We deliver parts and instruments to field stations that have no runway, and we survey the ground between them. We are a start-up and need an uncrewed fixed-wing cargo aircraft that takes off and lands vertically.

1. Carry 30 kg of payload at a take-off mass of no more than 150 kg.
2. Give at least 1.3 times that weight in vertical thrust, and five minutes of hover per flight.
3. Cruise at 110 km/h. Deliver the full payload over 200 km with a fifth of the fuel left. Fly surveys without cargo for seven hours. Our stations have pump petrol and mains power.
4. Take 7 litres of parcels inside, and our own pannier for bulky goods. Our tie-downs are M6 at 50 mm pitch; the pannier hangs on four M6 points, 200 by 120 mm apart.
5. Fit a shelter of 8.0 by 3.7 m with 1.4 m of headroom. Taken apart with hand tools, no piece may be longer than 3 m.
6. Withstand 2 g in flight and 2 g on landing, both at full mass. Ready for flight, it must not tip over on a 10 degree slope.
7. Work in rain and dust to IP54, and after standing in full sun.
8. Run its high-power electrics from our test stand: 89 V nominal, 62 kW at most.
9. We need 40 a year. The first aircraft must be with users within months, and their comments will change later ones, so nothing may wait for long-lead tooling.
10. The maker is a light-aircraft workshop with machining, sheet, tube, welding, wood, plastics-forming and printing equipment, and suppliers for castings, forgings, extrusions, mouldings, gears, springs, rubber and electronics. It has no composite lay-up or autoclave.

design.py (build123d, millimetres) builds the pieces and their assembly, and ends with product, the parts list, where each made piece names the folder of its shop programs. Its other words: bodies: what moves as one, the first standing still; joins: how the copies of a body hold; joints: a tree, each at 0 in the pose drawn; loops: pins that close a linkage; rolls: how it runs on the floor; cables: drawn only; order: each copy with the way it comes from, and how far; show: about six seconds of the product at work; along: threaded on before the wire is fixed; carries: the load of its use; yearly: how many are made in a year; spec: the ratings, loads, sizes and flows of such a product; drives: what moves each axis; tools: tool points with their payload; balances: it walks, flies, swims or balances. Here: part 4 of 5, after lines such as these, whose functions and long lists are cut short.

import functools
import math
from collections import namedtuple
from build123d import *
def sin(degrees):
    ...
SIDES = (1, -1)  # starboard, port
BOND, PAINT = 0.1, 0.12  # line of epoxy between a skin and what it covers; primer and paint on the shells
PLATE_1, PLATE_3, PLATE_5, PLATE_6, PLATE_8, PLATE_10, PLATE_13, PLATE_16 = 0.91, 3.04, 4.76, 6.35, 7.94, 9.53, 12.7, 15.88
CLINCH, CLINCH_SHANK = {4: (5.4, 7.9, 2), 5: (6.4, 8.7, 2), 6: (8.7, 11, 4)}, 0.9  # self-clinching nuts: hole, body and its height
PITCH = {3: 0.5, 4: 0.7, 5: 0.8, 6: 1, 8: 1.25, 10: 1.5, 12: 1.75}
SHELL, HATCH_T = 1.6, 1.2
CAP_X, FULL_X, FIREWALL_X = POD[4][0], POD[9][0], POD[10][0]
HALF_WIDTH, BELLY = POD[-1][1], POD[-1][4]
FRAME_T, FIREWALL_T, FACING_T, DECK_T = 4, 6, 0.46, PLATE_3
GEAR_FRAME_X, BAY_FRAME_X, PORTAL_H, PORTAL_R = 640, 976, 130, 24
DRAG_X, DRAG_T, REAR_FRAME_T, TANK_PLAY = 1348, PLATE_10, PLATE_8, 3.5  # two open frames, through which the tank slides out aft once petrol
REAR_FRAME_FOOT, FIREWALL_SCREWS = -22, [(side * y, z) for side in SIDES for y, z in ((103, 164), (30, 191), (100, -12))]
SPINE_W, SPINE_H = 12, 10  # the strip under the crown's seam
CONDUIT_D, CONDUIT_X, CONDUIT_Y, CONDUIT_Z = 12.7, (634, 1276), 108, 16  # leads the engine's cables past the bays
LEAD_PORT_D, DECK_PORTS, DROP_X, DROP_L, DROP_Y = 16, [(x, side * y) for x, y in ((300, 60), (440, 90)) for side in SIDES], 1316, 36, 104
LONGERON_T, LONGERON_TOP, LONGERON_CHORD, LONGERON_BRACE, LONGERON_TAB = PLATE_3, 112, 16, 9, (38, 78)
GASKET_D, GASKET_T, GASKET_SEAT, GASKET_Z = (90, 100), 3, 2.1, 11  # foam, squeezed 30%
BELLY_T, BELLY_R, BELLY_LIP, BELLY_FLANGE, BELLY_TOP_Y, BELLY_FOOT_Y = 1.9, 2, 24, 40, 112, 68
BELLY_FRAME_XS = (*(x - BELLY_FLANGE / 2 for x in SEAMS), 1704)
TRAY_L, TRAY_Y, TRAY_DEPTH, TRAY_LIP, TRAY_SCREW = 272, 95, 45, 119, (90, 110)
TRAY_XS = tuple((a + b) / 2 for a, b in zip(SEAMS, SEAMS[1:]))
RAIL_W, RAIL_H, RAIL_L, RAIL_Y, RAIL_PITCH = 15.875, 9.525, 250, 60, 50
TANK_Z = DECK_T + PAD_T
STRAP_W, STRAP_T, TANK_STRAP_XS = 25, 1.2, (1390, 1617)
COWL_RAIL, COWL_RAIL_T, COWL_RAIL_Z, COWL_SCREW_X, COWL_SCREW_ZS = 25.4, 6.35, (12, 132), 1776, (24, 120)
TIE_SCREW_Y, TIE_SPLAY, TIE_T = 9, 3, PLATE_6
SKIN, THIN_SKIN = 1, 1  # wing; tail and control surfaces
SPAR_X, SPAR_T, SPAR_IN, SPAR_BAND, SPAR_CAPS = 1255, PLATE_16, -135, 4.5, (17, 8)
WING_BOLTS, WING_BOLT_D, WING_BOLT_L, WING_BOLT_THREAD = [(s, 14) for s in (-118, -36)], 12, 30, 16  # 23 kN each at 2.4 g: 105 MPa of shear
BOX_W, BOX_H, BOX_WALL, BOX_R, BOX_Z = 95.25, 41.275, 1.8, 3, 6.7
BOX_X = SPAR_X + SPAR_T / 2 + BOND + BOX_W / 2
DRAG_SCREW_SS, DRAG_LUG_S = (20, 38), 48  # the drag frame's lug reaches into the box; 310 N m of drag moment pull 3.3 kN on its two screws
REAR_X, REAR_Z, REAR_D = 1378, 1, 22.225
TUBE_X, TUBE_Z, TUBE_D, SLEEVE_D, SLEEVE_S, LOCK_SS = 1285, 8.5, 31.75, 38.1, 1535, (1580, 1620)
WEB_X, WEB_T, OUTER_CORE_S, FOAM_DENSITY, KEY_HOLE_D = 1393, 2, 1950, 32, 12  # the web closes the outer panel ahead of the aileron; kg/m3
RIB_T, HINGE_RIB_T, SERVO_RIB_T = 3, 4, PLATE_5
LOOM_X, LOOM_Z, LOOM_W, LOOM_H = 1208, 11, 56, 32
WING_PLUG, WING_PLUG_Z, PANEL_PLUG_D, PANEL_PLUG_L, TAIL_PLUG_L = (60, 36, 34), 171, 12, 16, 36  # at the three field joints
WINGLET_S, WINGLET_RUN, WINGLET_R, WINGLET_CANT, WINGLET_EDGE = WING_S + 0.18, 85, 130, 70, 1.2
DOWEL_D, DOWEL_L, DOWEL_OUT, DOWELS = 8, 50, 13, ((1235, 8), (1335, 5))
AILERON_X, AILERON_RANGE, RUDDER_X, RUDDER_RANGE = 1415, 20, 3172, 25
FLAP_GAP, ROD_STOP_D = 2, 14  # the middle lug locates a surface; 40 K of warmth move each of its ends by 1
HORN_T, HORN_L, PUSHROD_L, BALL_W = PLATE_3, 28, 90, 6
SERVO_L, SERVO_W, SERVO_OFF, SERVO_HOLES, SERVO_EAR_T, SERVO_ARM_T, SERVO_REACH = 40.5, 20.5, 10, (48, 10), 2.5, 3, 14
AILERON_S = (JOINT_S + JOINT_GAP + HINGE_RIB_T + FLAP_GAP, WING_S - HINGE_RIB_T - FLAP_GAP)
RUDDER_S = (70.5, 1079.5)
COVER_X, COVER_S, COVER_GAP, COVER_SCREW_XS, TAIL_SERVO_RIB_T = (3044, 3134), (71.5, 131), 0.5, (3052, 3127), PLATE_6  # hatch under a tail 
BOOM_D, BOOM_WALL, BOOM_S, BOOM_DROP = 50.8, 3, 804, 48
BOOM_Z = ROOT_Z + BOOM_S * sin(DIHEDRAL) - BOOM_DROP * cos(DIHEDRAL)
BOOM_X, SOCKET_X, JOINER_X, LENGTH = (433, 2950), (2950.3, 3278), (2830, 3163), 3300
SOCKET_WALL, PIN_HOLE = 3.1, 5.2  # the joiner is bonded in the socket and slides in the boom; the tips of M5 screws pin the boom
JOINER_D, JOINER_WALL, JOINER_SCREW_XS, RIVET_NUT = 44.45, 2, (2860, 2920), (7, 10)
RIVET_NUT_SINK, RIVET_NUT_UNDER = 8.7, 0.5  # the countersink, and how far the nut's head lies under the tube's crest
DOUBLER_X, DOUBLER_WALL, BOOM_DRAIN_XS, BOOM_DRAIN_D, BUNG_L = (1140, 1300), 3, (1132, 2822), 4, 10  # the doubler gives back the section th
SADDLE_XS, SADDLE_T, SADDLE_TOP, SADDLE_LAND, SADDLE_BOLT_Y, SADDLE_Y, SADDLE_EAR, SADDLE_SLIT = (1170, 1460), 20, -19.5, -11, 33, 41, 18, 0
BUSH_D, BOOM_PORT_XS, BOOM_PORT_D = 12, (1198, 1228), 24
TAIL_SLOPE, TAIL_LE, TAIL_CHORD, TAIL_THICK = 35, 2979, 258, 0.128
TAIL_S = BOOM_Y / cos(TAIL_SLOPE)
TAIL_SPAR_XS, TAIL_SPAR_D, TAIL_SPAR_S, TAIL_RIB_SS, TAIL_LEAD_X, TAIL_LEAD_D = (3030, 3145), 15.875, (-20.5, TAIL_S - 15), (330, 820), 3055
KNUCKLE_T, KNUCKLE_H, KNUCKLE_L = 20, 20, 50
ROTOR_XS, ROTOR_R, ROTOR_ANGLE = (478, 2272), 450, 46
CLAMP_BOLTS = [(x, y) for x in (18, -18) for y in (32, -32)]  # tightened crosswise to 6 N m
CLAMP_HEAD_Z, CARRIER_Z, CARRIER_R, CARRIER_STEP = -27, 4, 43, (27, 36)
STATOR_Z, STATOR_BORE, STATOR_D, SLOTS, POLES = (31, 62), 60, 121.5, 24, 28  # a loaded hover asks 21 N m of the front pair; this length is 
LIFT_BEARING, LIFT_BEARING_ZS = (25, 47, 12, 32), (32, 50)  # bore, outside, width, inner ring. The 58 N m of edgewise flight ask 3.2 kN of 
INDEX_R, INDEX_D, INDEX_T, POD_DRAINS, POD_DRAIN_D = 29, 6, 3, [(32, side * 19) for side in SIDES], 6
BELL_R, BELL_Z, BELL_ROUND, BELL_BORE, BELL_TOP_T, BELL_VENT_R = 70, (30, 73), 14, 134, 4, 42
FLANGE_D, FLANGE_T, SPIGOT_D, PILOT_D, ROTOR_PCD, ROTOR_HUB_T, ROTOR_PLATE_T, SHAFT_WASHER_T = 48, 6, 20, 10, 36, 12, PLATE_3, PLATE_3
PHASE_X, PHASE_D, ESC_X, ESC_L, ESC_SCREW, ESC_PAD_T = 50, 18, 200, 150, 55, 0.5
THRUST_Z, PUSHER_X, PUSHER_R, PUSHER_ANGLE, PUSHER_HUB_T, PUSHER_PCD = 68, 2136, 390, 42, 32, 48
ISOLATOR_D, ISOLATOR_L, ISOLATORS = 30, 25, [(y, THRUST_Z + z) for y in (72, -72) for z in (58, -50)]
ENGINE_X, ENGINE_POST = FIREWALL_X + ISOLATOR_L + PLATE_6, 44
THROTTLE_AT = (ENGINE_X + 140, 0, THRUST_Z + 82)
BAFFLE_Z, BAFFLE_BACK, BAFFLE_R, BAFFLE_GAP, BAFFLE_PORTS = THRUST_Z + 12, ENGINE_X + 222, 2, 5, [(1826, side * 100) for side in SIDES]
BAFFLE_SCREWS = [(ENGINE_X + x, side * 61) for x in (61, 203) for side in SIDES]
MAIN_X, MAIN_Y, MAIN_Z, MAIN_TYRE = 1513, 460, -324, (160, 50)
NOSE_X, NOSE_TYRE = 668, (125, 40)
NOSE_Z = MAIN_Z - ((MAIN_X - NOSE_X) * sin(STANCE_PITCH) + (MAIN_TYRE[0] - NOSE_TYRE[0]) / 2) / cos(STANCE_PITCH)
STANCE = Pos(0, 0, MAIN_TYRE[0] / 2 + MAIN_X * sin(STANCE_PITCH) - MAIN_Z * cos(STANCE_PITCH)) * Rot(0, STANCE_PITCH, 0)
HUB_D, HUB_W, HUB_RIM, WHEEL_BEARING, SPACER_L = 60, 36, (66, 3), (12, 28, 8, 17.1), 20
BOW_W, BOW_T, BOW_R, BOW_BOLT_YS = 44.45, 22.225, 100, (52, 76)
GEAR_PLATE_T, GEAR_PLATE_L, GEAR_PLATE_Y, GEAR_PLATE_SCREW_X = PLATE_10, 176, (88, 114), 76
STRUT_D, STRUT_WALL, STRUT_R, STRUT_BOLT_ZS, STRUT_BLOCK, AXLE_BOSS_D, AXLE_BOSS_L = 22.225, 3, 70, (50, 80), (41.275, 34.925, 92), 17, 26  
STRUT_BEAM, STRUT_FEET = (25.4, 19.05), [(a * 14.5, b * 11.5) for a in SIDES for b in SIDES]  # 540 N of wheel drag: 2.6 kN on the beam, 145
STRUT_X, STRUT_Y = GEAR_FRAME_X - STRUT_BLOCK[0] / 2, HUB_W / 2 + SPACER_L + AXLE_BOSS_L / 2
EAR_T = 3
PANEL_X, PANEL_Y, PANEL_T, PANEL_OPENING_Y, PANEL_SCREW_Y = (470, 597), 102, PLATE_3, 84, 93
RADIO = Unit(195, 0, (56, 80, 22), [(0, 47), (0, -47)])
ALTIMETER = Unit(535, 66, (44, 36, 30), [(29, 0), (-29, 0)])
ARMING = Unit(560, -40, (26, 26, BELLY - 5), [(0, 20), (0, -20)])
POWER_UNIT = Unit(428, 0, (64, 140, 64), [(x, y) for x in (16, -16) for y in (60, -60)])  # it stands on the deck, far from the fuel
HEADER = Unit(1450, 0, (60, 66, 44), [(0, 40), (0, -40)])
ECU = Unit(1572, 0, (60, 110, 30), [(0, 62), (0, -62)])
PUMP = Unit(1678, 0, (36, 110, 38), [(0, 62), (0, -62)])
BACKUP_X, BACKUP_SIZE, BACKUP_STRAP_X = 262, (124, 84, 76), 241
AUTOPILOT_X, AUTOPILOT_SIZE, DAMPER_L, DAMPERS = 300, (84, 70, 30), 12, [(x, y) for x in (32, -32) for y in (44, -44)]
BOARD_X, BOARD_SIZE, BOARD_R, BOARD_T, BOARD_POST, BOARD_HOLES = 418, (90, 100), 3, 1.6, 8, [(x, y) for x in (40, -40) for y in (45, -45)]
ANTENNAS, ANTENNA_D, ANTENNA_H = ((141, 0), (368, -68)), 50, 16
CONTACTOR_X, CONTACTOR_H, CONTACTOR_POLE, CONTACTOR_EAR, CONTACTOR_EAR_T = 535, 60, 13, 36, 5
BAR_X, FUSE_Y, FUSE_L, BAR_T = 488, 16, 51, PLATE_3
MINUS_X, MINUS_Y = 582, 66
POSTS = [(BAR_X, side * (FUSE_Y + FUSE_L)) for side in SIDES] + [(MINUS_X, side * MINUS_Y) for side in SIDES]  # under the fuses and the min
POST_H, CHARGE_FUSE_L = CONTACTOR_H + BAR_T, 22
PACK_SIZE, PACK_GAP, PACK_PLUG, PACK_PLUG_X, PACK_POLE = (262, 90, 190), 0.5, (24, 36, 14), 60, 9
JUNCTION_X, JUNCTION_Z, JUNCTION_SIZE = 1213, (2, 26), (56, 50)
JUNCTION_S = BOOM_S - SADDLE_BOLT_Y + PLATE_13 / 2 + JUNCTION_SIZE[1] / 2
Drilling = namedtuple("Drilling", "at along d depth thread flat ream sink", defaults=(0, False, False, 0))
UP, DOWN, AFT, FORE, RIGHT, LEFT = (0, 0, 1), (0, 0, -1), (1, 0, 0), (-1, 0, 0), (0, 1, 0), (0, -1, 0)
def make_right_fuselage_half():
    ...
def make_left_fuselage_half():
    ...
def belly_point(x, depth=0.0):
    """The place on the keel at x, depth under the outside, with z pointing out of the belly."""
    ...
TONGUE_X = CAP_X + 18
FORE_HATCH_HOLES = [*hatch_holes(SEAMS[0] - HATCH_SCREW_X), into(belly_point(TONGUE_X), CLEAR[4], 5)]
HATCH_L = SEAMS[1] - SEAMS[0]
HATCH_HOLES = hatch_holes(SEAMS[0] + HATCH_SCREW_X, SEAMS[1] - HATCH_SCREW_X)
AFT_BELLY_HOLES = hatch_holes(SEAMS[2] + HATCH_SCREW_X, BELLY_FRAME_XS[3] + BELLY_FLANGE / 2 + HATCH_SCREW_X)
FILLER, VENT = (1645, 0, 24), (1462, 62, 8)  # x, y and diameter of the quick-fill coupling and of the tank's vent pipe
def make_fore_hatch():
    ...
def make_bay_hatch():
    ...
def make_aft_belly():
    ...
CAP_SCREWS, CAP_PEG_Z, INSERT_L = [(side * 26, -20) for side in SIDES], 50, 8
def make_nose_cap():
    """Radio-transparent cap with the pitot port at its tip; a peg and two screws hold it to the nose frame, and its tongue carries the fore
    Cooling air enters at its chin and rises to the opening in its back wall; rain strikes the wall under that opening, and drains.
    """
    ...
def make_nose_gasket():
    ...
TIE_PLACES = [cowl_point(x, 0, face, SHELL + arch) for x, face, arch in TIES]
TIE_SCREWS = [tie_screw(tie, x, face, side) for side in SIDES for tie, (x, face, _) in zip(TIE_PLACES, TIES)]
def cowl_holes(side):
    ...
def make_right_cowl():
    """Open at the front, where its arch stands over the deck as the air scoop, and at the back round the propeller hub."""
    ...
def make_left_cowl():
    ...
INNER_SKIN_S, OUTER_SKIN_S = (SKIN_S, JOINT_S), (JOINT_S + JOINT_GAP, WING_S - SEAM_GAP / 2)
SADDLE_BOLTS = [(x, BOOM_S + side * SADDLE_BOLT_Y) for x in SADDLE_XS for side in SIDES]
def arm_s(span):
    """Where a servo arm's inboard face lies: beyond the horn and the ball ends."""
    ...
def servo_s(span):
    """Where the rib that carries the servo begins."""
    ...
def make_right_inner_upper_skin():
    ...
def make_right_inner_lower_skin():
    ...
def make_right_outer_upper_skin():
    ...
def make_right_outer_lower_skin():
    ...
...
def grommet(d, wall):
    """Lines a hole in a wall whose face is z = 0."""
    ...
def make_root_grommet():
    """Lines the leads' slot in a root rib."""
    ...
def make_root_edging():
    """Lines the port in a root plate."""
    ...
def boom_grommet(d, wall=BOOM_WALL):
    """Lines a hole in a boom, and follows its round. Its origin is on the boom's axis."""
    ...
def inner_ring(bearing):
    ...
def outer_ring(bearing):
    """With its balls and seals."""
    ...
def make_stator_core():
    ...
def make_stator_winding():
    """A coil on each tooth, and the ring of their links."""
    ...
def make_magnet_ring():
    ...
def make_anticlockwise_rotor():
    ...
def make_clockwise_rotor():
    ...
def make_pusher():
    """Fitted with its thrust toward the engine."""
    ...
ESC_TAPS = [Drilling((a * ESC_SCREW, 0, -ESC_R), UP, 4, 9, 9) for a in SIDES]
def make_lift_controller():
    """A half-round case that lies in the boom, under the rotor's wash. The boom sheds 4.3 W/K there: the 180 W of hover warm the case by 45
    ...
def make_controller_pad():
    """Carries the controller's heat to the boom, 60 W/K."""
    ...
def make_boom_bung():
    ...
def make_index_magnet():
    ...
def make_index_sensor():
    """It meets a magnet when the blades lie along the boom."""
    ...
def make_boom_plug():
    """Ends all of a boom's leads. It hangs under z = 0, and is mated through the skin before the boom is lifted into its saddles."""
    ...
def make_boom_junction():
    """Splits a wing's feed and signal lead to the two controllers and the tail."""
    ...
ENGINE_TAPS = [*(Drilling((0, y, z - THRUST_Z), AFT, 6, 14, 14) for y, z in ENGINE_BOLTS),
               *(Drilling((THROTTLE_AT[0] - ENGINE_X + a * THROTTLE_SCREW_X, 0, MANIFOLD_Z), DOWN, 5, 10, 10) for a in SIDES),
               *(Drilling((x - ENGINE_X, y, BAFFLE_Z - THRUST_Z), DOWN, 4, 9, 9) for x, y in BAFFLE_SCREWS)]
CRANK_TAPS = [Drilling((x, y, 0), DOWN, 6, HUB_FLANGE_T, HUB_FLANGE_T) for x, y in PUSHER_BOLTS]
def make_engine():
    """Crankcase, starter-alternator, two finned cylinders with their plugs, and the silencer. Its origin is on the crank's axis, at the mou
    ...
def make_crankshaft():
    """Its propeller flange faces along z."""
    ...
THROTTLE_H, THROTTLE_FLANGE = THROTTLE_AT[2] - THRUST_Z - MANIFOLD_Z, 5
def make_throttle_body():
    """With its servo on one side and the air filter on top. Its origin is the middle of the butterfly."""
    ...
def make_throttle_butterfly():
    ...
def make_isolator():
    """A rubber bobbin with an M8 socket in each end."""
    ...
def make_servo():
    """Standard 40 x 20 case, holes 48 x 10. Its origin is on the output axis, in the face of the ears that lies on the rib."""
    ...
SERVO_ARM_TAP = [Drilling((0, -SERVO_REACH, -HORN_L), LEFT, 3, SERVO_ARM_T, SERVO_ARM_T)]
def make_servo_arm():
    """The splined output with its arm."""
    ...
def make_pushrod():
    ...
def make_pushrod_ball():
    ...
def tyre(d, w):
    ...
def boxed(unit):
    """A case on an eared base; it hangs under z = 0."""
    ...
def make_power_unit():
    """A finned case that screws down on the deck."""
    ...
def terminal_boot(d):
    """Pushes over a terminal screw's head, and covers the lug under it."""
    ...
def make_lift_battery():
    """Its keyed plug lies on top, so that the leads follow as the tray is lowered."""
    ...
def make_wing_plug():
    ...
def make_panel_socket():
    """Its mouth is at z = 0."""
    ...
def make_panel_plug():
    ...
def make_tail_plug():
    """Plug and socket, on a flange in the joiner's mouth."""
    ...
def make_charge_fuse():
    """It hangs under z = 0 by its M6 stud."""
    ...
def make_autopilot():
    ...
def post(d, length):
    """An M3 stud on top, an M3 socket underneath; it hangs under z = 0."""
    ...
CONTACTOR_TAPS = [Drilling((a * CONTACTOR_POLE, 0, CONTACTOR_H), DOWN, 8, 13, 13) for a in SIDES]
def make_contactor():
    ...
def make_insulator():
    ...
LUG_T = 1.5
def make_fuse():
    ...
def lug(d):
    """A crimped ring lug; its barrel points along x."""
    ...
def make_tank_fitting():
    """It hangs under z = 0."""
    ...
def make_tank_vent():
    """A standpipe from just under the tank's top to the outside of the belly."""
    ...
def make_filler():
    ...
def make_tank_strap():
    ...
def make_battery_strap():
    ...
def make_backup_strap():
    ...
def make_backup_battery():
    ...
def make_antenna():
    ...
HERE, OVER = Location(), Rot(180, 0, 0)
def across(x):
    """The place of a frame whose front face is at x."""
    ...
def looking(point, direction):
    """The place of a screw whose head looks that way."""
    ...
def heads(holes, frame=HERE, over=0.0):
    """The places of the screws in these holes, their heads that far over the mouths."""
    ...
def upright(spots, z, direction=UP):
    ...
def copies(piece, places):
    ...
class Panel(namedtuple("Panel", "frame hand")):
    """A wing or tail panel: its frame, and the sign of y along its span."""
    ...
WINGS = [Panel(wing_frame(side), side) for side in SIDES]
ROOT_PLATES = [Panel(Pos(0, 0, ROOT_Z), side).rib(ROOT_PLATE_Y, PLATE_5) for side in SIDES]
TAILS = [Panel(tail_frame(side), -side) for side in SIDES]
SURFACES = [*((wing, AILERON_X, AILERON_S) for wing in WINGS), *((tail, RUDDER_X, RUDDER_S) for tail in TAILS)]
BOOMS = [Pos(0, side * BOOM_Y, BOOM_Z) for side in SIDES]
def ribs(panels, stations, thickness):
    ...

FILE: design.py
def wing_ribs(name):
    s, thickness = {**INNER_RIBS, **OUTER_RIBS}[name]
    return ribs(WINGS, [s], thickness)


def ball_s(span):
    return arm_s(span) - BALL_W / 2


SERVO_SCREWS = [panel.screw(x, servo_s(span) - SERVO_EAR_T, z, -1) for panel, hinge, span in SURFACES for x, z in servo_screws(hinge)]
BALLS = [panel.screw(x, ball_s(span), -HORN_L, outward) for panel, hinge, span in SURFACES for x, outward in ((hinge - PUSHROD_L, -1), (hinge, 1))]
RUDDER_SKINS = [place for tail in TAILS for place in (tail.rolled(), tail.rolled(s=sum(flap_skin_span(RUDDER_S))) * OVER)]
WINGLETS = [wing.point(0, WINGLET_S, 0) for wing in WINGS]
SADDLES = [wing.along(x, -BOOM_DROP, BOOM_S) * across(-SADDLE_T / 2) for wing in WINGS for x in SADDLE_XS]
SADDLE_BUSHES = [wing.point(x, s, SADDLE_TOP) for wing in WINGS for x, s in SADDLE_BOLTS]
SADDLE_SCREWS = [wing.point(x, s, -BOOM_DROP - SADDLE_EAR) * OVER for wing in WINGS for x, s in SADDLE_BOLTS]
SADDLE_PINS = [saddle * SADDLE_PIN for saddle in SADDLES]
LOCK_SCREWS = [wing.point(TUBE_X, s, TUBE_Z - SLEEVE_D / 2) * OVER for wing in WINGS for s in LOCK_SS]
DRAG_SCREWS = [wing.point(DRAG_X, s, BOX_Z - BOX_H / 2) * OVER for wing in WINGS for s in DRAG_SCREW_SS]
JUNCTIONS = [wing.point(JUNCTION_X, JUNCTION_S, JUNCTION_Z[0]) for wing in WINGS]

LIFTS = [boom * Pos(x, 0, 0) for boom in BOOMS for x in ROTOR_XS]  # front right, rear right, front left, rear left
SPINS = (1, -1, -1, 1)  # anticlockwise from above is 1. This way round, the wing's twist under a yaw command adds to the rotors' torque
ROTORS = [lift * Rot(0, 0, -spin * ROTOR_ANGLE) for lift, spin in zip(LIFTS, SPINS)]
INDEX_SENSORS = [lift * Pos(INDEX_R, 0, STATOR_Z[1]) for lift in LIFTS]
ESCS = [boom * Pos(x, 0, 0) for boom in BOOMS for x in ESC_XS]
PLATE_Z = BELL_Z[1] + ROTOR_HUB_T


def raised(places, *heights):
    return [place * Pos(0, 0, z) for place in places for z in heights]


ENGINE = Pos(ENGINE_X, 0, THRUST_Z)
PUSHER = Pos(PUSHER_X, 0, THRUST_Z) * Rot(PUSHER_ANGLE + 90, 0, 0) * Rot(0, 90, 0)
COWL_RAILS = [Pos(FIREWALL_X, side * (HALF_WIDTH - SHELL), sum(COWL_RAIL_Z) / 2) * (OVER if side > 0 else HERE) for side in SIDES]
COWL_SCREWS = [place for side in SIDES for place in heads(cowl_holes(side)[:2])]
BAY_HATCHES = [Pos(k * HATCH_L, 0, 0) for k in range(2)]
HATCH_SCREWS = [*heads(FORE_HATCH_HOLES[:2], over=PAINT), *heads(FORE_HATCH_HOLES[2:], over=2 * PAINT), *(place for hatch in BAY_HATCHES for place in heads(HATCH_HOLES, hatch, PAINT)), *heads(AFT_BELLY_HOLES)]
CAP_INSERTS = [*(looking((CAP_X, y, z), AFT) for y, z in CAP_SCREWS), belly_point(TONGUE_X, HATCH_T + BOND)]
PACKS = [Pos(TRAY_XS[0], side * (PACK_SIZE[1] + PACK_GAP) / 2, TRAY_FLOOR) for side in SIDES]
GEAR_PLATES = [Pos(MAIN_X, 0, -GEAR_PLATE_T) * Rot(0, 0, 90 - 90 * side) for side in SIDES]
WHEELS = [*(looking((MAIN_X, side * MAIN_Y, MAIN_Z), (0, side, 0)) for side in SIDES), looking((NOSE_X, 0, NOSE_Z), LEFT)]
LEG_TS = (BOW_T, BOW_T, AXLE_BOSS_L)
WHEEL_BEARING_ZS = (HUB_W / 2 - WHEEL_BEARING[2], -HUB_W / 2)
DAMPER_SPOTS = [(AUTOPILOT_X + x, y) for x, y in DAMPERS]
BOARD_SPOTS = [(BOARD_X + x, y) for x, y in BOARD_HOLES]
POLE_Z, BAR_Z = CONTACTOR_H, POST_H
POLE_X = CONTACTOR_X + CONTACTOR_POLE
POLE_LUGS = [Pos(POLE_X, 0, POLE_Z + k * LUG_T) * Rot(0, 0, 90 * side) for k, side in enumerate(SIDES)]
FUSE_LUGS = [Pos(x, y, BAR_Z + LUG_T) for x, y in POSTS[:2]]
MINUS_LUGS = [Pos(x, y, BAR_Z + BAR_T + k * LUG_T) * Rot(0, 0, turn * side) for (x, y), side in zip(POSTS[2:], SIDES) for k, turn in enumerate((0, -90))]
POLE_SCREWS = [Pos(CONTACTOR_X - CONTACTOR_POLE, 0, BAR_Z), Pos(POLE_X, 0, POLE_Z + 2 * LUG_T)]
TERMINAL_SCREWS = upright(FUSE_SCREWS, BAR_Z + LUG_T) + raised(FUSE_LUGS + MINUS_LUGS[1::2], LUG_T)
COVER_SCREWS = [tail.point(0, COVER_SCREW_S, 0) * cover_point(x, -THIN_SKIN) for tail in TAILS for x in COVER_SCREW_XS]
WING_PLUG_Y = WING_PLUG[1] / 2 + 1
SPINE = Panel(HERE, 1).rib(-SPINE_W / 2, SPINE_W)
BELLY_NUTS = [Pos(x, 0, BELLY_T) * Pos(hole.at) for x in BELLY_FRAME_XS for hole in BELLY_FRAME_HOLES]
PHASE_GROMMETS = [lift * Pos(rotor_sign(x) * PHASE_X, 0, 0) * Rot(-90 * side, 0, 0) for lift, x in zip(LIFTS, ROTOR_XS * 2) for side in SIDES]


def under_deck(unit, depth=0.0):
    return Pos(unit.x, unit.y, -depth)


if __name__ == "__main__":
    assembly = Compound(children=[
        HERE * make_deck(),  # Deck-1
        across(CAP_X) * make_nose_frame(),  # Nose frame-1
        across(GEAR_FRAME_X) * make_gear_frame(),  # Gear frame-1
        across(BAY_FRAME_X) * make_bay_frame(),  # Bay frame-1
        *copies(make_spar_frame(), [across(x) for x in SPAR_FRAME_XS]),  # Spar frame
        *copies(make_anchor_nut(), [looking((SPAR_FRAME_XS[1] + PLATE_8, y, z), AFT) for y, z in WING_BOLT_SPOTS]),  # Anchor nut
        across(DRAG_FRAME_X) * make_drag_frame(),  # Drag frame-1
        across(REAR_FRAME_X) * make_rear_frame(),  # Rear frame-1
        SPINE * make_nose_spine(),  # Nose spine-1
        SPINE * make_fore_spine(),  # Fore spine-1
        SPINE * make_bay_spine(),  # Bay spine-1
        SPINE * make_aft_spine(),  # Aft spine-1
        *copies(make_conduit(), [Pos(0, side * CONDUIT_Y, CONDUIT_Z) for side in SIDES]),  # Conduit
        *copies(grommet(LEAD_PORT_D, DECK_T), upright(DECK_PORTS, DECK_T)),  # Deck grommet
        *copies(screw(5, 16), [looking((FIREWALL_X, y, z), AFT) for y, z in FIREWALL_SCREWS]),  # Firewall screw
        across(FIREWALL_FACE) * make_firewall(),  # Firewall-1
        across(FIREWALL_X - FACING_T) * make_firewall_facing(),  # Firewall facing-1
        *copies(make_belly_frame(), [Pos(BELLY_FRAME_XS[k], 0, 0) for k in (0, 1, 3)]),  # Belly frame
        Pos(BELLY_FRAME_XS[2], 0, 0) * make_belly_bulkhead(),  # Belly bulkhead-1
        *copies(clinch_nut(4), BELLY_NUTS),  # Hatch nut
        *copies(make_longeron(), [Panel(HERE, side).rib(LONGERON_Y, LONGERON_T) for side in SIDES]),  # Longeron
        *copies(clinch_nut(4), upright(UNIT_SCREWS, DECK_T)),  # Unit nut
        *copies(clinch_nut(5), upright(TRAY_SCREWS + PANEL_SCREWS, DECK_T)),  # Deck nut
        *copies(grommet(FIREWALL_PORT_D, FIREWALL_T + FACING_T), [looking((FIREWALL_X, y, z), AFT) for y, z in FIREWALL_PORTS]),  # Firewall grommet
        *copies(make_root_plate(), ROOT_PLATES),  # Root plate
        *copies(make_root_edging(), ROOT_PLATES),  # Root edging
        HERE * make_right_fuselage_half(),  # Right fuselage half-1
        HERE * make_left_fuselage_half(),  # Left fuselage half-1
        HERE * make_nose_cap(),  # Nose cap-1
        Pos(0, 0, GASKET_Z) * across(CAP_X - GASKET_SEAT) * make_nose_gasket(),  # Nose gasket-1
        *copies(sleeve(4, 5, -INSERT_L, 0), CAP_INSERTS),  # Cap insert
        *copies(screw(4, 10), [looking((CAP_X + FRAME_T, y, z), AFT) for y, z in CAP_SCREWS]),  # Cap screw
        HERE * make_fore_hatch(),  # Fore hatch-1
        *copies(make_bay_hatch(), BAY_HATCHES),  # Bay hatch
        HERE * make_aft_belly(),  # Aft belly-1
        *copies(screw(4, 8, button=True), HATCH_SCREWS),  # Hatch screw
        *copies(make_bay_tray(), [Pos(x, 0, 0) for x in TRAY_XS]),  # Bay tray
        *copies(screw(5, 8), upright(TRAY_SCREWS, -BELLY_T, DOWN)),  # Tray screw
        *copies(make_cargo_rail(), [Pos(TRAY_XS[1], side * RAIL_Y, TRAY_FLOOR) for side in SIDES]),  # Cargo rail
        *copies(screw(5, 10), upright([(TRAY_XS[1] + x, side * RAIL_Y) for side in SIDES for x in RAIL_SCREW_XS], -TRAY_DEPTH, DOWN)),  # Rail screw

        HERE * make_tank(),  # Tank-1
        *copies(make_tank_pad(), [Pos(x, 0, DECK_T) for x in TANK_PAD_XS]),  # Tank pad
        *copies(make_tank_strap(), [Pos(x, 0, 0) for x in TANK_STRAP_XS]),  # Tank strap
        Pos(*FILLER[:2], TANK_Z) * make_filler(),  # Filler-1
        Pos(*TANK_PORTS[1], TANK_Z) * make_tank_fitting(),  # Tank fitting-1
        Pos(*VENT[:2], TANK_Z) * make_tank_vent(),  # Tank vent-1
        *copies(make_cowl_rail(), COWL_RAILS),  # Cowl rail
        *copies(screw(5, 12, button=True), [looking((FIREWALL_FACE, y, z), FORE) for y, z in RAIL_SCREWS]),  # Cowl rail screw
        *copies(make_isolator(), [looking((FIREWALL_X, y, z), AFT) for y, z in ISOLATORS]),  # Isolator
        *copies(screw(8, 16, button=True), [looking((FIREWALL_FACE, y, z), FORE) for y, z in ISOLATORS] + [looking((ENGINE_X, y, z), AFT) for y, z in ISOLATORS]),  # Isolator screw
        across(ENGINE_X - PLATE_6) * make_engine_plate(),  # Engine plate-1
        *copies(screw(6, 16), [looking((ENGINE_X - PLATE_6, y, z), FORE) for y, z in ENGINE_BOLTS]),  # Engine screw
        ENGINE * make_engine(),  # Engine-1
        PUSHER * make_crankshaft(),  # Crankshaft-1
        Pos(0, 0, BAFFLE_Z) * make_baffle(),  # Baffle-1
        *copies(screw(4, 8, button=True), upright(BAFFLE_SCREWS, BAFFLE_Z + PLATE_1)),  # Baffle screw
        *copies(grommet(LEAD_PORT_D, PLATE_1), upright(BAFFLE_PORTS, BAFFLE_Z + PLATE_1)),  # Baffle grommet
        Pos(THROTTLE_AT) * make_throttle_body(),  # Throttle body-1
        Pos(THROTTLE_AT) * make_throttle_butterfly(),  # Throttle butterfly-1
        *copies(screw(5, 12), heads(ENGINE_TAPS[4:6], ENGINE, THROTTLE_FLANGE)),  # Throttle screw
        PUSHER * Pos(0, 0, PUSHER_HUB_T) * Rot(0, 180, 0) * make_pusher(),  # Pusher-1
        PUSHER * Pos(0, 0, PUSHER_HUB_T) * make_pusher_plate(),  # Pusher plate-1
        *copies(screw(6, 45), heads(CRANK_TAPS, PUSHER, PUSHER_HUB_T + PLATE_5)),  # Pusher bolt
        HERE * make_right_cowl(),  # Right cowl-1
        HERE * make_left_cowl(),  # Left cowl-1
        *copies(make_cowl_tie(), raised(TIE_PLACES, -TIE_T)),  # Cowl tie
        *copies(screw(4, 8, button=True), COWL_SCREWS + TIE_SCREWS),  # Cowl screw

        *copies(make_gear_plate(), GEAR_PLATES),  # Gear plate
        *copies(screw(6, 12, button=True), upright(GEAR_PLATE_SCREWS, DECK_T)),  # Gear plate screw
        *copies(make_gear_block(), [plate * across(-BOW_W / 2) for plate in GEAR_PLATES]),  # Gear block
        *copies(screw(6, 25, button=True), upright(GEAR_BLOCK_SCREWS, DECK_T)),  # Gear block screw
        Pos(MAIN_X, 0, 0) * make_main_bow(),  # Main bow-1
        *copies(screw(8, 35), heads(BOW_HOLES[:4], Pos(MAIN_X, 0, 0))),  # Bow bolt
        Pos(STRUT_X, 0, DECK_T) * make_strut_block(),  # Strut block-1
        HERE * make_nose_strut(),  # Nose strut-1
        WHEELS[2] * Pos(0, 0, -STRUT_Y - AXLE_BOSS_L / 2) * make_axle_boss(),  # Axle boss-1
        looking((GEAR_FRAME_X + PLATE_5, 0, STRUT_BOLT_ZS[0]), AFT) * screw(8, 45),  # Strut bolt-1
        Pos(GEAR_FRAME_X + PLATE_5, 0, STRUT_BOLT_ZS[1]) * make_strut_beam(),  # Strut beam-1
        looking((GEAR_FRAME_X + PLATE_5 + STRUT_BEAM[0], 0, STRUT_BOLT_ZS[1]), AFT) * screw(8, 70),  # Beam bolt-1
        *copies(screw(5, 12), upright(STRUT_SCREWS, 0, DOWN)),  # Strut block screw
        *copies(make_wheel_hub(), WHEELS),  # Wheel hub
        *copies(tyre(*MAIN_TYRE), WHEELS[:2]),  # Main tyre
        WHEELS[2] * tyre(*NOSE_TYRE),  # Nose tyre-1
        *copies(inner_ring(WHEEL_BEARING), raised(WHEELS, *WHEEL_BEARING_ZS)),  # Wheel bearing inner ring
        *copies(outer_ring(WHEEL_BEARING), raised(WHEELS, *WHEEL_BEARING_ZS)),  # Wheel bearing outer ring
        *copies(make_axle_spacer(), raised(WHEELS, -SPACER_L / 2, -HUB_W / 2 - SPACER_L)),  # Axle spacer
        *copies(screw(12, 100), raised(WHEELS[:2], HUB_W / 2)),  # Main axle
        WHEELS[2] * Pos(0, 0, HUB_W / 2) * screw(12, 100),  # Nose axle-1
        *copies(make_axle_nut(), [wheel * Pos(0, 0, -HUB_W / 2 - SPACER_L - leg) * OVER for wheel, leg in zip(WHEELS, LEG_TS)]),  # Axle nut

        under_deck(RADIO) * boxed(RADIO),  # Radio-1
        under_deck(ALTIMETER, PANEL_T) * boxed(ALTIMETER),  # Altimeter-1
        under_deck(ARMING, PANEL_T) * boxed(ARMING),  # Arming switch-1
        Pos(POWER_UNIT.x, 0, DECK_T) * make_power_unit(),  # Power unit-1
        *copies(screw(4, 10), upright(unit_screws(POWER_UNIT), 0, DOWN)),  # Power unit screw
        under_deck(HEADER) * boxed(HEADER),  # Header tank-1
        under_deck(ECU) * boxed(ECU),  # Engine control unit-1
        under_deck(PUMP) * boxed(PUMP),  # Fuel pump-1
        *copies(screw(4, 8), upright(UNIT_SCREWS, -EAR_T, DOWN) + upright(PANEL_UNIT_SCREWS, -PANEL_T - EAR_T, DOWN)),  # Unit screw
        *copies(post(9, DAMPER_L), upright(DAMPER_SPOTS, 0)),  # Damper
        Pos(AUTOPILOT_X, 0, -DAMPER_L) * OVER * make_autopilot(),  # Autopilot-1
        *copies(screw(3, 8), upright(DAMPER_SPOTS, -DAMPER_L - EAR_T, DOWN)),  # Autopilot screw
        *copies(post(5.5, BOARD_POST), upright(BOARD_SPOTS, 0)),  # Board post
        Pos(BOARD_X, 0, -BOARD_POST) * OVER * make_distribution_board(),  # Distribution board-1
        *copies(screw(3, 6), upright(BOARD_SPOTS, -BOARD_POST - BOARD_T, DOWN)),  # Board screw
        *copies(make_antenna(), [Pos(x, y, DECK_T) for x, y in ANTENNAS]),  # Antenna
        Pos(BACKUP_X, 0, DECK_T) * make_backup_battery(),  # Backup battery-1
        Pos(BACKUP_STRAP_X, 0, 0) * make_backup_strap(),  # Backup strap-1
        *copies(make_lift_battery(), PACKS),  # Lift battery
        Pos(TRAY_XS[0], 0, 0) * make_battery_strap(),  # Battery strap-1
        Pos(0, 0, -PANEL_T) * make_power_panel(),  # Power panel-1
        *copies(screw(5, 10), upright(PANEL_SCREWS, -PANEL_T, DOWN)),  # Panel screw
        *copies(clinch_nut(4), upright(PANEL_UNIT_SCREWS, 0)),  # Panel nut
        *copies(clinch_nut(5), upright(CONTACTOR_SCREWS, -PANEL_T, DOWN)),  # Contactor nut
        Pos(*PANEL_PORT[:2], 0) * grommet(PANEL_PORT[2], PANEL_T),  # Panel grommet-1
        Pos(CONTACTOR_X, 0, 0) * make_contactor(),  # Contactor-1
        *copies(screw(5, 12), upright(CONTACTOR_SCREWS, CONTACTOR_EAR_T)),  # Contactor screw
        *copies(make_insulator(), upright(POSTS, 0)),  # Insulator
        *copies(screw(6, 12), upright(POSTS, -PANEL_T, DOWN)),  # Insulator screw
        Pos(0, 0, POLE_Z) * make_plus_bar(),  # Plus bar-1
        *copies(clinch_nut(6), upright(BAR_NUTS, POLE_Z, DOWN)),  # Bar nut
        Pos(BAR_X, 0, POLE_Z - CLINCH[6][2]) * make_charge_fuse(),  # Charge fuse-1
        Pos(MINUS_X, 0, BAR_Z) * make_minus_bar(),  # Minus bar-1
        *copies(make_fuse(), [Pos(BAR_X, side * (FUSE_Y + FUSE_L / 2), BAR_Z) for side in SIDES]),  # Fuse
        *copies(lug(8), POLE_LUGS),  # Pole lug
        *copies(lug(6), FUSE_LUGS + MINUS_LUGS),  # Lug
        *copies(screw(8, 12), POLE_SCREWS),  # Pole screw
        *copies(terminal_boot(8), POLE_SCREWS),  # Pole boot
        *copies(screw(6, 12), TERMINAL_SCREWS),  # Terminal screw
        *copies(terminal_boot(6), TERMINAL_SCREWS),  # Terminal boot

        *copies(make_main_spar(), [wing.along(SPAR_X, 0) * across(-SPAR_T / 2) for wing in WINGS]),  # Main spar
        *copies(make_wing_bolt(), [looking((SPAR_FRAME_XS[0], y, z), FORE) for y, z in WING_BOLT_SPOTS]),  # Wing bolt
        WINGS[0].point(BOX_X, 0, BOX_Z) * make_right_torsion_box(),  # Right torsion box-1
        WINGS[1].point(BOX_X, 0, BOX_Z) * make_left_torsion_box(),  # Left torsion box-1
        *copies(screw(5, 12), DRAG_SCREWS),  # Drag screw
        *copies(make_wing_plug(), [Pos(BAY_FRAME_X + FRAME_T + WING_PLUG[0] / 2, side * WING_PLUG_Y, WING_PLUG_Z - WING_PLUG[2] / 2) for side in SIDES]),  # Wing plug
        *copies(make_rear_spar(), [wing.along(REAR_X, REAR_Z) for wing in WINGS]),  # Rear spar
        *copies(make_spar_sleeve(), [wing.along(TUBE_X, TUBE_Z) for wing in WINGS]),  # Spar sleeve
        *copies(make_root_rib(), wing_ribs("root")),  # Root rib
        *copies(make_root_grommet(), wing_ribs("root")),  # Root grommet
        *copies(make_inner_rib(), wing_ribs("inner")),  # Inner rib
        *copies(make_inner_boom_rib(), wing_ribs("inner boom")),  # Inner boom rib
        *copies(make_outer_boom_rib(), wing_ribs("outer boom")),  # Outer boom rib
        *copies(make_middle_rib(), wing_ribs("middle")),  # Middle rib
        *copies(make_sleeve_rib(), wing_ribs("sleeve")),  # Sleeve rib
        *copies(make_joint_rib(), wing_ribs("joint")),  # Joint rib
        *copies(make_boom_junction(), JUNCTIONS),  # Boom junction
        *copies(make_boom_plug(), JUNCTIONS),  # Boom plug
        WINGS[0].frame * make_right_root_core(),  # Right root core-1
        WINGS[0].frame * make_right_middle_core(),  # Right middle core-1
        WINGS[0].frame * make_right_outer_core(),  # Right outer core-1
        WINGS[1].frame * make_left_root_core(),  # Left root core-1
        WINGS[1].frame * make_left_middle_core(),  # Left middle core-1
        WINGS[1].frame * make_left_outer_core(),  # Left outer core-1
        WINGS[0].frame * make_right_inner_upper_skin(),  # Right inner upper skin-1
        WINGS[0].frame * make_right_inner_lower_skin(),  # Right inner lower skin-1
        WINGS[1].frame * make_left_inner_upper_skin(),  # Left inner upper skin-1
        WINGS[1].frame * make_left_inner_lower_skin(),  # Left inner lower skin-1
        *copies(make_outer_spar(), [wing.along(TUBE_X, TUBE_Z) for wing in WINGS]),  # Outer spar
        *copies(make_outer_rear_spar(), [wing.along(REAR_X, REAR_Z) for wing in WINGS]),  # Outer rear spar
        *copies(make_rivet_nut(), raised(LOCK_SCREWS, (TUBE_D - SLEEVE_D) / 2 - RIVET_NUT_UNDER)),  # Spar nut
        *copies(screw(5, 12), LOCK_SCREWS),  # Lock screw
        *copies(make_panel_socket(), [wing.screw(LOOM_X, SPAR_END, LOOM_Z, 1) for wing in WINGS]),  # Panel socket
        *copies(make_panel_plug(), [wing.screw(LOOM_X, OUTER_SKIN_S[0], LOOM_Z, 1) for wing in WINGS]),  # Panel plug

        *copies(make_panel_rib(), wing_ribs("panel")),  # Panel rib
        *copies(make_servo_rib(), wing_ribs("servo")),  # Servo rib
        *copies(make_bay_rib(), wing_ribs("bay")),  # Bay rib
        *copies(make_hinge_rib(), wing_ribs("hinge")),  # Hinge rib
        *copies(make_end_bay_rib(), wing_ribs("end bay")),  # End bay rib
        *copies(make_tip_rib(), wing_ribs("tip")),  # Tip rib
        *copies(make_inner_shroud_web(), [wing.along(WEB_X, 0) * across(-WEB_T / 2) for wing in WINGS]),  # Inner shroud web
        *copies(make_outer_shroud_web(), [wing.along(WEB_X, 0) * across(-WEB_T / 2) for wing in WINGS]),  # Outer shroud web
        WINGS[0].frame * make_right_outer_upper_skin(),  # Right outer upper skin-1
        WINGS[0].frame * make_right_outer_lower_skin(),  # Right outer lower skin-1
        WINGS[1].frame * make_left_outer_upper_skin(),  # Left outer upper skin-1
        WINGS[1].frame * make_left_outer_lower_skin(),  # Left outer lower skin-1
        WINGLETS[0] * make_right_winglet(),  # Right winglet-1
        WINGLETS[1] * make_left_winglet(),  # Left winglet-1
        *copies(make_dowel(), [wing.screw(x, WINGLET_S - DOWEL_OUT, z, 1) for wing in WINGS for x, z in DOWELS]),  # Winglet dowel
        *copies(make_aileron_skin_a(), [wing.rolled() for wing in WINGS]),  # Aileron skin A
        *copies(make_aileron_skin_b(), [wing.rolled() * OVER for wing in WINGS]),  # Aileron skin B
        *copies(make_aileron_horn(), ribs(WINGS, AILERON_S[:1], HORN_T)),  # Aileron horn
        *copies(make_aileron_root_rib(), ribs(WINGS, flap_rib_stations(AILERON_S)[:1], RIB_T)),  # Aileron root rib
        *copies(make_aileron_middle_rib(), ribs(WINGS, flap_rib_stations(AILERON_S)[1:3], RIB_T)),  # Aileron middle rib
        *copies(make_aileron_tip_rib(), ribs(WINGS, flap_rib_stations(AILERON_S)[3:], RIB_T)),  # Aileron tip rib
        *copies(make_aileron_rod(), [wing.along(AILERON_X, 0) for wing in WINGS]),  # Aileron rod
        *copies(make_servo(), [panel.rolled(hinge - PUSHROD_L, servo_s(span)) for panel, hinge, span in SURFACES]),  # Servo
        *copies(make_servo_arm(), [panel.along(hinge - PUSHROD_L, 0, servo_s(span)) for panel, hinge, span in SURFACES]),  # Servo arm
        *copies(screw(3, 8), SERVO_SCREWS),  # Servo screw
        *copies(make_pushrod(), [panel.point(hinge - PUSHROD_L, ball_s(span), -HORN_L) for panel, hinge, span in SURFACES]),  # Pushrod
        *copies(make_pushrod_ball(), BALLS),  # Pushrod ball
        *copies(screw(3, 10), raised(BALLS, BALL_W / 2)),  # Ball screw

        *copies(make_boom(), BOOMS),  # Boom
        *copies(make_boom_doubler(), BOOMS),  # Boom doubler
        *copies(make_boom_bung(), [boom * looking((BOOM_X[0], 0, 0), AFT) for boom in BOOMS]),  # Boom bung
        *copies(boom_grommet(BOOM_PORT_D, (BOOM_D - JOINER_D) / 2 + DOUBLER_WALL), [boom * Pos(x, 0, 0) for boom in BOOMS for x in BOOM_PORT_XS]),  # Boom grommet
        *copies(boom_grommet(PHASE_D), PHASE_GROMMETS),  # Phase grommet
        *copies(make_saddle(), SADDLES),  # Saddle
        *copies(make_saddle_cap(), SADDLES),  # Saddle cap
        *copies(make_saddle_bush(), SADDLE_BUSHES),  # Saddle bush
        *copies(screw(6, 65), SADDLE_SCREWS),  # Saddle bolt
        *copies(screw(5, 10, button=True), SADDLE_PINS),  # Saddle pin screw
        *copies(make_lift_controller(), ESCS),  # Lift controller
        *copies(make_controller_pad(), ESCS),  # Controller pad
        *copies(screw(4, 10, button=True), [place for esc in ESCS for place in heads(ESC_TAPS, esc, BOOM_WALL + ESC_PAD_T)]),  # Controller screw
        *copies(make_front_pod(), LIFTS[::2]),  # Front pod
        *copies(make_rear_pod(), LIFTS[1::2]),  # Rear pod
        *copies(screw(5, 10, button=True), [lift * Pos(0, 0, POD_PIN_Z) * OVER for lift in LIFTS]),  # Pod pin screw
        *copies(screw(6, 45), [lift * place for lift in LIFTS for place in upright(CLAMP_BOLTS, CLAMP_HEAD_Z, DOWN)]),  # Clamp bolt
        *copies(make_stator_carrier(), LIFTS),  # Stator carrier
        *copies(make_stator_core(), LIFTS),  # Stator core
        *copies(make_stator_winding(), LIFTS),  # Stator winding
        *copies(outer_ring(LIFT_BEARING), raised(LIFTS, *LIFT_BEARING_ZS)),  # Motor bearing outer ring
        *copies(inner_ring(LIFT_BEARING), raised(ROTORS, *LIFT_BEARING_ZS)),  # Motor bearing inner ring
        *copies(make_bearing_spacer(), raised(ROTORS, LIFT_BEARING_ZS[0] + BEARING_W)),  # Bearing spacer
        *copies(make_rotor_shaft(), ROTORS),  # Rotor shaft
        *copies(make_shaft_washer(), raised(ROTORS, LIFT_BEARING_ZS[0] - SHAFT_WASHER_T)),  # Shaft washer
        *copies(screw(4, 10, button=True), [rotor * place for rotor in ROTORS for place in upright(SHAFT_SCREWS, LIFT_BEARING_ZS[0] - SHAFT_WASHER_T, DOWN)]),  # Shaft screw
        *copies(make_bell(), ROTORS),  # Bell
        *copies(make_magnet_ring(), ROTORS),  # Magnet ring
        *copies(make_index_magnet(), [rotor * Pos(0, side * INDEX_R, BELL_CEILING - INDEX_T) for rotor in ROTORS for side in SIDES]),  # Index magnet
        *copies(make_index_sensor(), INDEX_SENSORS),  # Index sensor
        *copies(make_clockwise_rotor(), raised(ROTORS[1:3], BELL_Z[1])),  # Clockwise rotor
        *copies(make_anticlockwise_rotor(), raised(ROTORS[::3], BELL_Z[1])),  # Anticlockwise rotor
        *copies(make_rotor_plate(), raised(ROTORS, PLATE_Z)),  # Rotor plate
        *copies(screw(5, 25, button=True), [rotor * place for rotor in ROTORS for place in upright(ROTOR_BOLTS, PLATE_Z + ROTOR_PLATE_T)]),  # Rotor bolt

        *copies(make_tail_socket(), [tail.rolled() for tail in TAILS]),  # Tail socket
        *copies(make_tail_joiner(), [tail.rolled() for tail in TAILS]),  # Tail joiner
        *copies(make_rivet_nut(), [boom * looking((x, 0, RIVET_NUT_UNDER - JOINER_D / 2), DOWN) for boom in BOOMS for x in JOINER_SCREW_XS]),  # Joiner nut
        *copies(screw(5, 12, button=True), [boom * looking((x, 0, -BOOM_D / 2), DOWN) for boom in BOOMS for x in JOINER_SCREW_XS]),  # Joiner screw
        *copies(boom_grommet(TAIL_LEAD_D, SOCKET_WALL + JOINER_WALL), [tail.rolled(TAIL_LEAD_X) * Rot(-90, 0, 0) for tail in TAILS]),  # Tail grommet
        *copies(make_tail_plug(), [boom * looking((JOINER_X[0], 0, 0), AFT) for boom in BOOMS]),  # Tail plug
        *copies(make_boom_cap(), [boom * looking((SOCKET_X[1], 0, 0), AFT) for boom in BOOMS]),  # Boom cap
        *copies(make_tail_spar(), [tail.along(x, 0) for tail in TAILS for x in TAIL_SPAR_XS]),  # Tail spar
        *copies(make_apex_knuckle(), [Pos(0, 0, BOOM_Z + TAIL_S * sin(TAIL_SLOPE)) * across(x - KNUCKLE_T / 2) for x in TAIL_SPAR_XS]),  # Apex knuckle
        *copies(make_tail_end_rib(), ribs(TAILS, *TAIL_RIBS["end"])),  # Tail end rib
        *copies(make_tail_servo_rib(), ribs(TAILS, *TAIL_RIBS["servo"])),  # Tail servo rib
        *copies(make_tail_bay_rib(), ribs(TAILS, *TAIL_RIBS["bay"])),  # Tail bay rib
        *copies(make_tail_hinge_rib(), ribs(TAILS, *TAIL_RIBS["hinge"])),  # Tail hinge rib
        TAILS[0].frame * make_right_outer_tail_skin(),  # Right outer tail skin-1
        TAILS[0].frame * make_right_inner_tail_skin(),  # Right inner tail skin-1
        TAILS[1].frame * make_left_outer_tail_skin(),  # Left outer tail skin-1
        TAILS[1].frame * make_left_inner_tail_skin(),  # Left inner tail skin-1
        TAILS[0].frame * make_right_servo_cover(),  # Right servo cover-1
        TAILS[1].frame * make_left_servo_cover(),  # Left servo cover-1
        *copies(screw(3, 6, button=True), COVER_SCREWS),  # Cover screw
        *copies(make_ruddervator_skin(), RUDDER_SKINS),  # Ruddervator skin
        *copies(make_ruddervator_horn(), ribs(TAILS, RUDDER_S[:1], HORN_T)),  # Ruddervator horn
        *copies(make_ruddervator_rib(), ribs(TAILS, flap_rib_stations(RUDDER_S), RIB_T)),  # Ruddervator rib
        *copies(make_ruddervator_rod(), [tail.along(RUDDER_X, 0) for tail in TAILS]),  # Ruddervator rod
        *copies(make_rod_stop(), [tail.screw(RUDDER_X, RUDDER_S[1] + FLAP_GAP + HINGE_RIB_T, 0, 1) for tail in TAILS]),  # Rod stop
        *copies(screw(6, 6, button=True), [tail.screw(RUDDER_X, -BOOM_D / 2, 0, -1) for tail in TAILS]),  # Rod screw
    ])
    assembly.location = STANCE


# ======================================================================================== the product's lists

def spot(point, frame=HERE):
    """A point of that frame, with the aircraft on its wheels."""
    return [round(v, 3) for v in (STANCE * frame * Pos(*point)).position]


def way(direction, frame=HERE):
    place = STANCE * frame
    return [round(v, 6) for v in ((place * Pos(*direction)).position - place.position).normalized()]


def one(name, k=0):
    return f"{name}-{k + 1}"


def some(name, count, k=0):
    """The k-th set of that many copies."""
    return [one(name, k * count + i) for i in range(count)]


def each(k, *names):
    return [one(name, k) for name in names]


def taps(holes):
    return [{"male": False, "d": h.d, "pitch": PITCH[h.d], "from": list(h.at), "to": list(Vector(h.at) + Vector(h.along) * h.thread)} for h in holes if h.thread]


def socket(d, z, depth):
    """A tapped hole on the z axis; a negative depth goes down."""
    return taps([Drilling((0, 0, z), UP if depth > 0 else DOWN, d, abs(depth), abs(depth))])


GREY, WHITE, BLACK, DARK = "#9a9a9a paint", "#e6e6e6 paint", "#161616 paint", "#3a3a3a paint"
AL_7075, AL_6061, AL_5052, LAMINATE, STEEL = "aluminium 7075-T6", "aluminium 6061-T6", "aluminium 5052-H32", "phenolic laminate", "alloy steel 42CrMo4"
HANDS, LIFT_NAMES = ("Right", "Left"), ("front right", "rear right", "front left", "rear left")
SURFACE_NAMES = ("right aileron", "left aileron", "right ruddervator", "left ruddervator")
WHEEL_NAMES = ("right wheel", "left wheel", "nose wheel")
INNER_RIB_NAMES, OUTER_RIB_NAMES = ([f"{name.capitalize()} rib" for name in table] for table in (INNER_RIBS, OUTER_RIBS))
SPINE_NAMES = [f"{name.capitalize()} spine" for name in SPINES]
CORE_LITRES = {"root": 9.9, "middle": 13.1, "outer": 8.8}
HANDED_SHELLS = ("fuselage half", "inner upper skin", "inner lower skin", "outer upper skin", "outer lower skin", "outer tail skin", "inner tail skin")

MADE = [  # material, finish, pieces
    ("PC", GREY, [*(f"{hand} {shell}" for hand in HANDS for shell in HANDED_SHELLS), "Fore hatch", "Bay hatch", "Aileron skin A", "Aileron skin B", "Ruddervator skin"]),
    ("PPSU", "#9a9a9a plastic", ["Right cowl", "Left cowl", "Aft belly"]),
    ("PA12", GREY, ["Nose cap", "Right servo cover", "Left servo cover"]),
    ("cedar", GREY, ["Right winglet", "Left winglet"]),
    ("HDPE", "white plastic", ["Tank"]),
    ("rubber NBR", "black rubber", ["Tank pad"]),
    ("foam", "black foam", ["Nose gasket"]),
    (LAMINATE, "#303030 plastic", [
        "Nose frame", "Bay frame", "Firewall", "Inner rib", "Middle rib", "Panel rib", "Bay rib", "Hinge rib", "End bay rib", "Tip rib",
        "Aileron root rib", "Aileron middle rib", "Aileron tip rib", "Tail end rib", "Tail bay rib", "Tail hinge rib", "Ruddervator rib", "Inner shroud web", "Outer shroud web", "Rod stop"]),
    ("plywood", "beech", SPINE_NAMES),
    (AL_7075, "aluminium", [
        "Gear frame", "Spar frame", "Drag frame", "Root plate", "Engine plate", "Pusher plate", "Main spar", "Rear spar", "Spar sleeve", "Outer spar", "Outer rear spar",
        "Inner boom rib", "Outer boom rib", "Sleeve rib", "Joint rib", "Aileron rod", "Ruddervator rod", "Tail spar", "Tail joiner", "Stator carrier",
        "Longeron", "Gear plate", "Servo rib", "Tail servo rib", "Root rib", "Rear frame", "Strut beam", "Boom doubler"]),
    (AL_7075, GREY, ["Boom", "Tail socket", "Saddle", "Saddle cap", "Aileron horn", "Ruddervator horn", "Gear block", "Front pod", "Rear pod"]),
    (AL_7075, BLACK, ["Bell", "Rotor plate"]),
    (AL_6061, "aluminium", ["Deck", "Power panel", "Cowl rail", "Cowl tie", "Cargo rail", "Strut block", "Apex knuckle", "Saddle bush", "Right torsion box", "Left torsion box", "Conduit"]),
    (AL_6061, GREY, ["Boom cap"]),
    (AL_6061, WHITE, ["Main bow"]),
    (AL_6061, BLACK, ["Wheel hub"]),
    (AL_5052, "aluminium", ["Belly frame", "Bay tray", "Belly bulkhead", "Baffle"]),
    (STEEL, WHITE, ["Nose strut", "Axle boss"]),
    (STEEL, "steel", ["Rotor shaft"]),
    ("stainless steel 303", "stainless steel", ["Bearing spacer", "Axle spacer"]),
    ("stainless steel 304", "stainless steel", ["Firewall facing", "Shaft washer"]),
    ("copper", "#d9641e paint", ["Plus bar", "Minus bar"]),  # insulated by their coat, but for the tinned lands
    ("FR4", "green plastic", ["Distribution board"])]

# The screws of engine, cowl, propellers, motors, wing joints, booms, gear and linkages go in with threadlocker, which is not listed as a join
STANDARD = {
    "Cap insert": "INSERT M4x8", "Cap screw": "ISO4762 M4x10", "Hatch screw": "ISO7380 M4x8", "Tray screw": "ISO4762 M5x8", "Rail screw": "ISO4762 M5x10",
    "Cowl rail screw": "ISO7380 M5x12", "Isolator screw": "ISO7380 M8x16", "Engine screw": "ISO4762 M6x16", "Throttle screw": "ISO4762 M5x12", "Pusher bolt": "ISO4762 M6x45",
    "Cowl screw": "ISO7380 M4x8", "Gear block screw": "ISO7380 M6x25", "Bow bolt": "ISO4762 M8x35", "Strut bolt": "ISO4762 M8x45", "Main axle": "ISO4762 M12x100",
    "Nose axle": "ISO4762 M12x100", "Axle nut": "ISO7040 M12",
    "Unit screw": "ISO4762 M4x8", "Autopilot screw": "ISO4762 M3x8", "Board screw": "ISO4762 M3x6", "Contactor screw": "ISO4762 M5x12", "Insulator screw": "ISO4762 M6x12",
    "Pole screw": "ISO4762 M8x12", "Terminal screw": "ISO4762 M6x12", "Drag screw": "ISO4762 M5x12", "Lock screw": "ISO4762 M5x12", "Winglet dowel": "ISO2338 8x50",
    "Servo screw": "ISO4762 M3x8", "Ball screw": "ISO4762 M3x10", "Saddle bolt": "ISO4762 M6x65", "Saddle pin screw": "ISO7380 M5x10", "Controller screw": "ISO7380 M4x10",
    "Pod pin screw": "ISO7380 M5x10", "Clamp bolt": "ISO4762 M6x45",
    "Shaft screw": "ISO7380 M4x10", "Rotor bolt": "ISO7380 M5x25", "Joiner screw": "ISO7380 M5x12",
    "Gear plate screw": "ISO7380 M6x12", "Panel screw": "ISO4762 M5x10", "Cover screw": "ISO7380 M3x6", "Firewall screw": "ISO4762 M5x16", "Baffle screw": "ISO7380 M4x8",
    "Beam bolt": "ISO4762 M8x70", "Strut block screw": "ISO4762 M5x12", "Power unit screw": "ISO4762 M4x10", "Rod screw": "ISO7380 M6x6",
    "Hatch nut": "CLINCH M4", "Unit nut": "CLINCH M4", "Panel nut": "CLINCH M4", "Deck nut": "CLINCH M5", "Contactor nut": "CLINCH M5", "Bar nut": "CLINCH M6"}

ENGINE_NAME = "petrol motor, two-stroke opposed twin 275 cc 18 kW, injected, with starter-alternator 1 kW and silencer"
THROTTLE_NAME = "throttle body 34 mm with servo 8.4 V 1 N m, injector and air filter"
SERVO_NAME = "sealed brushless servo 8.4 V 7 N m, steel gears"
MOTOR_NAME = "frameless outrunner motor 24N28P, 31 mm stack, 22 N m, for 24S 89 V, 14 kW peak, N42SH magnets, with Hall sensors"
PUSHROD_NAME = "pushrod M3 x 90 with two ball ends"
WHEEL_BEARING_NAME, LIFT_BEARING_NAME = "BEARING 6001-2RS", "BEARING 6005-2RS"
STRAP_NAME = "webbing strap 25 mm with cam buckle"
STUD = [{"male": True, "d": 3, "pitch": PITCH[3], "from": [0, 0, 0], "to": [0, 0, DECK_T]}]
UNITS_BOUGHT = [  # piece, what is bought, material, finish, grams, threads
    ("Engine", ENGINE_NAME, "aluminium A356", "aluminium", 8200, taps(ENGINE_TAPS)),
    ("Crankshaft", ENGINE_NAME, STEEL, "steel", 1700, taps(CRANK_TAPS)),
    ("Throttle body", THROTTLE_NAME, "aluminium A380", "aluminium", 290, []),
    ("Throttle butterfly", THROTTLE_NAME, "brass C360", "brass", 22, []),
    ("Isolator", "bobbin mount 30 x 25 M8, 60 Shore", "silicone", "black rubber", 45, socket(8, 0, 11) + socket(8, ISOLATOR_L, -11)),
    ("Pusher", "carbon pusher propeller 31 x 24 inch", "carbon fibre", DARK, 420, []),
    ("Clockwise rotor", "carbon propeller 35.5 x 21 inch, clockwise", "carbon fibre", DARK, 290, []),
    ("Anticlockwise rotor", "carbon propeller 35.5 x 21 inch, anticlockwise", "carbon fibre", DARK, 290, []),
    ("Stator core", MOTOR_NAME, "electrical steel M270-35A", "steel", 1295, []),
    ("Stator winding", MOTOR_NAME, "copper", "copper", 525, []),
    ("Magnet ring", MOTOR_NAME, "steel and neodymium", "nickel", 493, []),
    ("Motor bearing inner ring", LIFT_BEARING_NAME, "bearing steel 100Cr6", "steel", 29, []),
    ("Motor bearing outer ring", LIFT_BEARING_NAME, "bearing steel 100Cr6", "steel", 52, []),
    ("Wheel bearing inner ring", WHEEL_BEARING_NAME, "bearing steel 100Cr6", "steel", 7, []),
    ("Wheel bearing outer ring", WHEEL_BEARING_NAME, "bearing steel 100Cr6", "steel", 15, []),
    ("Lift controller", "brushless motor controller 150 V 200 A IP67, with index input", "aluminium 6061-T6", "black anodised aluminium", 330, taps(ESC_TAPS)),
    ("Controller pad", "thermal gap pad 0.5 mm, 3 W/m K", "silicone", "grey rubber", 12, []),
    ("Index sensor", "Hall switch 5 V, potted", "PA6", "black plastic", 1, []),
    ("Index magnet", "disc magnet 6 x 3", "neodymium", "nickel", 0.6, []),
    ("Boom bung", "flush ribbed insert for 50.8 x 3 tube", "LDPE", "black plastic", 6, []),
    ("Boom junction", "potted junction block 150 V 400 A, with a keyed socket underneath", "PA6", "black plastic", 130, []),
    ("Boom plug", "keyed latching plug IP67, 4 poles 200 A and 12 poles 10 A", "PA6", "black plastic", 70, []),
    ("Wing bolt", "shoulder screw ISO 7379 12 x 30, M10, class 12.9", STEEL, "blackened steel", 50,
     [{"male": True, "d": 10, "pitch": PITCH[10], "from": [0, 0, -WING_BOLT_L], "to": [0, 0, -WING_BOLT_L - WING_BOLT_THREAD]}]),
    ("Anchor nut", "self-locking anchor nut M10 with a bonding base", "stainless steel 304", "steel", 17, socket(10, 0, ANCHOR_NUT_H)),
    *((f"{hand} {bay} core", f"two-part foaming resin, {FOAM_DENSITY} kg/m3 risen, the {hand.lower()} {bay} bay's pour", "polyurethane resin", "#e8d9a0 plastic", round(FOAM_DENSITY * litres), [])
      for hand in HANDS for bay, litres in CORE_LITRES.items()),
    ("Servo", SERVO_NAME, "aluminium 6061-T6", "black anodised aluminium", 78, []),
    ("Servo arm", SERVO_NAME, "aluminium 7075-T6", GREY, 6, taps(SERVO_ARM_TAP)),
    ("Pushrod", PUSHROD_NAME, "stainless steel 304", "steel", 8, []),
    ("Pushrod ball", PUSHROD_NAME, "stainless steel 304", "steel", 1, []),
    ("Main tyre", "solid foam-rubber tyre 160 x 50", "rubber", "#141414 rubber", 380, []),
    ("Nose tyre", "solid foam-rubber tyre 125 x 40", "rubber", "#141414 rubber", 190, []),
    ("Lift battery", "lithium battery pack 24S 89 V 24 Ah 15C, with keyed plug, 400 A fuse, output switch, protection, thermistor and heater", "lithium polymer", "#1d3f7a plastic", 10500, []),
    ("Backup battery", "lithium battery pack 6S 22 V 16 Ah 10C, with protection and thermistor", "lithium ion", "#1d3f7a plastic", 1900, []),
    ("Contactor", "contactor 750 A, coil 24 V, with precharge", "PA6-GF30", "black plastic", 560, taps(CONTACTOR_TAPS)),
    ("Fuse", "bolt-down fuse 400 A 150 V", "copper", "copper", 26, []),
    ("Charge fuse", "stud fuse M6 15 A 150 V", "PA6-GF30", "black plastic", 12, [{"male": True, "d": 6, "pitch": PITCH[6], "from": [0, 0, 0], "to": [0, 0, 6]}]),
    ("Wing plug", "keyed plug and socket, 2 poles 400 A and 10 poles 10 A", "PA6", "black plastic", 140, []),
    ("Panel socket", "floating blind-mate socket, 3 poles 10 A", "PA6", "black plastic", 4, []),
    ("Panel plug", "blind-mate plug, 3 poles 10 A", "PA6", "black plastic", 4, []),
    ("Tail plug", "keyed bulkhead plug and socket, 3 poles 10 A", "PA6", "black plastic", 16, []),
    ("Insulator", "standoff insulator M6", "bakelite", "red plastic", 38, socket(6, 0, 12) + socket(6, POST_H, -12)),
    ("Pole lug", "sleeved ring lug 35 mm2 M8", "copper", "tin", 14, []),
    ("Lug", "sleeved ring lug 35 mm2 M6", "copper", "tin", 14, []),
    *((f"{name} boot", f"terminal boot M{d}", "silicone", "red rubber", d / 4, []) for name, d in (("Pole", 8), ("Terminal", 6))),
    ("Autopilot", "triple-redundant flight controller 5 V 6 W IP67, with inertial, satellite and air data sensors", "aluminium 6061-T6", "black anodised aluminium", 260, []),
    ("Damper", "vibration damper M3 x 12", "silicone", "black rubber", 2, STUD + socket(3, -DAMPER_L, 6)),
    ("Board post", "standoff M3 x 8, male and female", "brass C360", "brass", 1.4, STUD + socket(3, -BOARD_POST, 6)),
    ("Antenna", "satellite navigation antenna 5 V, self-adhesive", "ABS", "white plastic", 45, []),
    ("Radio", "command radio 1.4 GHz 24 V 12 W, antenna built in", "aluminium 6061-T6", "black anodised aluminium", 190, []),
    ("Altimeter", "radar altimeter 5 V 2 W", "ABS", "black plastic", 70, []),
